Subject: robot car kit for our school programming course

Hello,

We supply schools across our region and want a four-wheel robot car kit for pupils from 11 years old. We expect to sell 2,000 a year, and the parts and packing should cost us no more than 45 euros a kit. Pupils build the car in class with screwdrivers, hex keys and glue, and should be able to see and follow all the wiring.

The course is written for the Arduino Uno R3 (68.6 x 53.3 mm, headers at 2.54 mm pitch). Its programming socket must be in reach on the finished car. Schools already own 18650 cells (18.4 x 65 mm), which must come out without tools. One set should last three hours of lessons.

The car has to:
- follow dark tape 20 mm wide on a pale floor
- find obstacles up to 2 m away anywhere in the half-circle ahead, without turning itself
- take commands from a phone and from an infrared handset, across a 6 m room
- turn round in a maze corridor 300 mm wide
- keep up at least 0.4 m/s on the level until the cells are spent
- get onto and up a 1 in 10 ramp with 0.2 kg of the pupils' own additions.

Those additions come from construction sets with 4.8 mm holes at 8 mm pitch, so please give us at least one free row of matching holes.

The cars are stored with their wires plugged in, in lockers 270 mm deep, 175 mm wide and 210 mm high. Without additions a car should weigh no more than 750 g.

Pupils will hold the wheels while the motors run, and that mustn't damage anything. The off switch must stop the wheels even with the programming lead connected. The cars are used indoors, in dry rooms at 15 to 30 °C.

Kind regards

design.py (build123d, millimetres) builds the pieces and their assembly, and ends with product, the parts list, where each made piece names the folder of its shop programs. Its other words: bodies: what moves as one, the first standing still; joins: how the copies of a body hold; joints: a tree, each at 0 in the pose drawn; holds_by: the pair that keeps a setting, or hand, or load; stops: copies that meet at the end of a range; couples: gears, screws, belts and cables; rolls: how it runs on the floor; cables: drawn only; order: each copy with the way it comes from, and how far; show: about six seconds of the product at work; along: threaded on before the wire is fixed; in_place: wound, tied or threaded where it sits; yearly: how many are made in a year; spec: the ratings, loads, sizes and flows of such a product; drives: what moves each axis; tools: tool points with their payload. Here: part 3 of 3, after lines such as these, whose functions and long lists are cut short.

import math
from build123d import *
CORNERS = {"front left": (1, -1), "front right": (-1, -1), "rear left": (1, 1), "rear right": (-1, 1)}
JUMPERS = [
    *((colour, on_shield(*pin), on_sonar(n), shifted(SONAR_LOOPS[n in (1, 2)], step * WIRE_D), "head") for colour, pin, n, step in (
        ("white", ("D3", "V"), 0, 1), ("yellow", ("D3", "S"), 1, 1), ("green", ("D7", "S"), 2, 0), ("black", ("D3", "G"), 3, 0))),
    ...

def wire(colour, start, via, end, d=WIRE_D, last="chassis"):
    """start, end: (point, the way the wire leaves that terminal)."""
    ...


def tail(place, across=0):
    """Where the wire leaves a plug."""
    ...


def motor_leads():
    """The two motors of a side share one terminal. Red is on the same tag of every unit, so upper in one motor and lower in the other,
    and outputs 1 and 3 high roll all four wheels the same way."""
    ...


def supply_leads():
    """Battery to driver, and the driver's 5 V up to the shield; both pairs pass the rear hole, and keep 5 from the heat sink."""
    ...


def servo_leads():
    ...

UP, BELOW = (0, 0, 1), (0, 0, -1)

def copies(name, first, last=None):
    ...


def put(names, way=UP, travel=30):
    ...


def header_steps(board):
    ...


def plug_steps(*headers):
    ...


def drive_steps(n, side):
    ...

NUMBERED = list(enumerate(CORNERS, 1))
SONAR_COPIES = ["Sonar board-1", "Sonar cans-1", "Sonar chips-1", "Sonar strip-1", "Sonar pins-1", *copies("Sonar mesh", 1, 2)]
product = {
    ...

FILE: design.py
    # Battery rail: two 18650 cells in series, 8.4 V full and 6.4 V spent; 1 A under way, 3.8 A at a start or stall, 4.4 A at most. It runs through
    #   the power board's protection (opens at 10 A, 6.5 A at the least), a resettable fuse that holds 3 A, a 40 A transistor and a 6.5 A plug
    #   to the driver's first terminal, on the red and black pair of 0.5 mm2. The main switch only works the transistor's gate, through 10 kohm.
    # Right motors: driver outputs 1 and 2; left motors: outputs 3 and 4, on the motor leads. The bridge bears 2 A a side; a stall takes 1.7 A, and
    #   the driver chops a reversal at 1.8 A. It shuts both sides when the foot of its heat sink reaches 98 C, until that has cooled to 92 C.
    #   Inputs D2, D4, D5, D6, D8, D12: the six-wire ribbon.
    # 5 V rail: the driver's step-down converter, 1 A (0.65 A is drawn), in regulation down to 5.4 V in. It feeds the bridge's logic and, on the
    #   second red and black pair, the shield's terminal and digital rows: servo, ultrasonic module and radio.
    # 4.7 V rail: from the 5 V rail through the select cap and a Schottky diode, 0.12 A, for the Uno and the analog rows. The programming lead
    #   feeds this rail only, so the main switch cuts every drive whether that lead is in or not.
    # Servo: D9, its own three-wire lead. Ultrasonic module: D3 and D7, four jumpers in two loops. Line boards: A0 to A2, three jumpers each.
    # Infrared receiver: A3, three jumpers. Radio: D10 and D11, four jumpers. There is no brake, encoder or fan.
    "cables": [*(wire(colour, tail(a[0]), via, tail(b[0]), last=body) for colour, a, b, via, body in JUMPERS), *servo_leads(), *motor_leads(), *supply_leads()],
    "order": [
        {"put": ["Lower deck-1"]},
        *(step for n, corner in NUMBERED for step in drive_steps(n, CORNERS[corner][0])),
        put(copies("Board post", 1, 4)), put(copies("Post nut", 1, 4), BELOW, 15),
        # Heat-sink compound goes under the sink's foot, so that the thermistor follows it, and behind the chip's tab
        {"group": "driver", "steps": [{"put": ["Driver board-1"]}, put("Heat sink-1"), put(copies("Sink foot screw", 1, 2), BELOW, 12), put("Bridge chip-1"),
                                      put("Sink screw-1", (0, -1, 0), 12), *header_steps("Driver board-1")]},
        put("@driver"), put(copies("Board screw", 1, 2)), put("Sink cover-1"), put(copies("Board screw", 3, 4)), *plug_steps("Pins 6-3"),
        put(copies("Line spacer", 1, 3)),
        *(step for n in (1, 2, 3) for step in (
            {"group": f"line {n}", "steps": [{"put": [f"Line board-{n}"]}, put([f"Reflex sensor-{n}", f"Reflex legs-{n}"], BELOW, 15), *header_steps(f"Line board-{n}")]},
            put(f"@line {n}"), *plug_steps(f"Angle pins 4-{n}"))),
        put(copies("Line washer", 1, 3), BELOW, 10), put(copies("Line screw", 1, 3), BELOW, 15), put(copies("Line nut", 1, 3)),
        {"group": "radio", "steps": [{"put": ["Radio board-1", "Radio module-1"]}, *header_steps("Radio board-1"), *plug_steps("Angle pins 6-1")]},
        put("@radio"), {"put": ["Cable tie-1"], "in_place": "tied"},
        put(copies("Deck post", 1, 6), UP, 50), put(copies("Deck screw", 1, 6), BELOW, 15),
        {"group": "upper deck", "steps": [
            {"put": ["Upper deck-1"]}, put(["Servo case-1", "Servo output-1"]),
            {"group": "infrared", "steps": [{"put": ["Infrared board-1"]}, put("Infrared receiver-1"), *header_steps("Infrared board-1")]},
            put("@infrared"), put(copies("Small screw", 1, 4)), put(copies("Small nut", 1, 4), BELOW, 20), *plug_steps("Angle pins 3-1"),
            put([*copies("Board post", 5, 6), "Slim post-1"]), put([*copies("Post nut", 5, 6), "Slim nut-1"], BELOW, 15),
            put(["Uno board-1", "Uno sockets-1", "Uno USB socket-1", "Uno button-1"]), put([*copies("Board screw", 5, 6), "Slim screw-1"]),
            {"group": "shield", "steps": [{"put": ["Shield-1"]}, *header_steps("Shield-1"), put("Select cap-1", UP, 10)]}, put("@shield"),
            put(copies("Brass post", 1, 4)), put(copies("Brass post screw", 1, 4), BELOW, 15),
            {"group": "battery", "steps": [{"put": ["Power board-1"]}, put("Power transistor-1", BELOW, 15), put(["Switch frame-1", "Switch knob-1"], BELOW, 15), put("Power socket-1", BELOW, 15),
                                           put("Cell holder-1"), put(copies("Cell contact", 1, 4))]},
            put("@battery"), put(copies("Holder screw", 1, 4))]},
        put("@upper deck", UP, 60), put(copies("Deck screw", 7, 12)),
        {"group": "head", "steps": [{"put": ["Head base-1"]}, put("Servo horn-1"), put(copies("Horn screw", 1, 2), BELOW, 10), put("Head face-1", (0, -1, 0), 15),
                                    put("Head cheek-1", (1, 0, 0), 15), put("Head cheek-2", (-1, 0, 0), 15), put("Sonar pad-1", (0, 1, 0), 15),
                                    put(SONAR_COPIES, (0, 1, 0), 25)]},
        put("@head"), put("Spline screw-1", UP, 40),
        *plug_steps("Sonar pins-1", "Digital pins-1", "Digital pins-2", "Analog pins-1"), put("Servo plug-1", UP, 8), put("Power plug-1", (1, 0, 0), 15),
        *(step for n, corner in NUMBERED for step in (
            {"group": f"wheel {n}", "steps": [{"put": [f"Rim-{n}"]}, put(f"Tyre-{n}", (CORNERS[corner][0], 0, 0))]}, put(f"@wheel {n}", (CORNERS[corner][0], 0, 0)),
            put(f"Wheel screw-{n}", (CORNERS[corner][0], 0, 0)))),
        put(copies("Cell", 1, 2)),
    ],
    "show": [{"move": {"roll": 220}, "seconds": 1.8}, {"move": {"head pan": 80}, "seconds": 0.8}, {"move": {"head pan": -80}, "seconds": 1.2},
             {"move": {"head pan": 0}, "seconds": 0.7}, {"move": {"roll": 0}, "seconds": 1.5}],
    "spec": {"size": [150, 240, None], "grams": 660, "volts": 7.4, "watts": 8, "run_hours": 3},
}
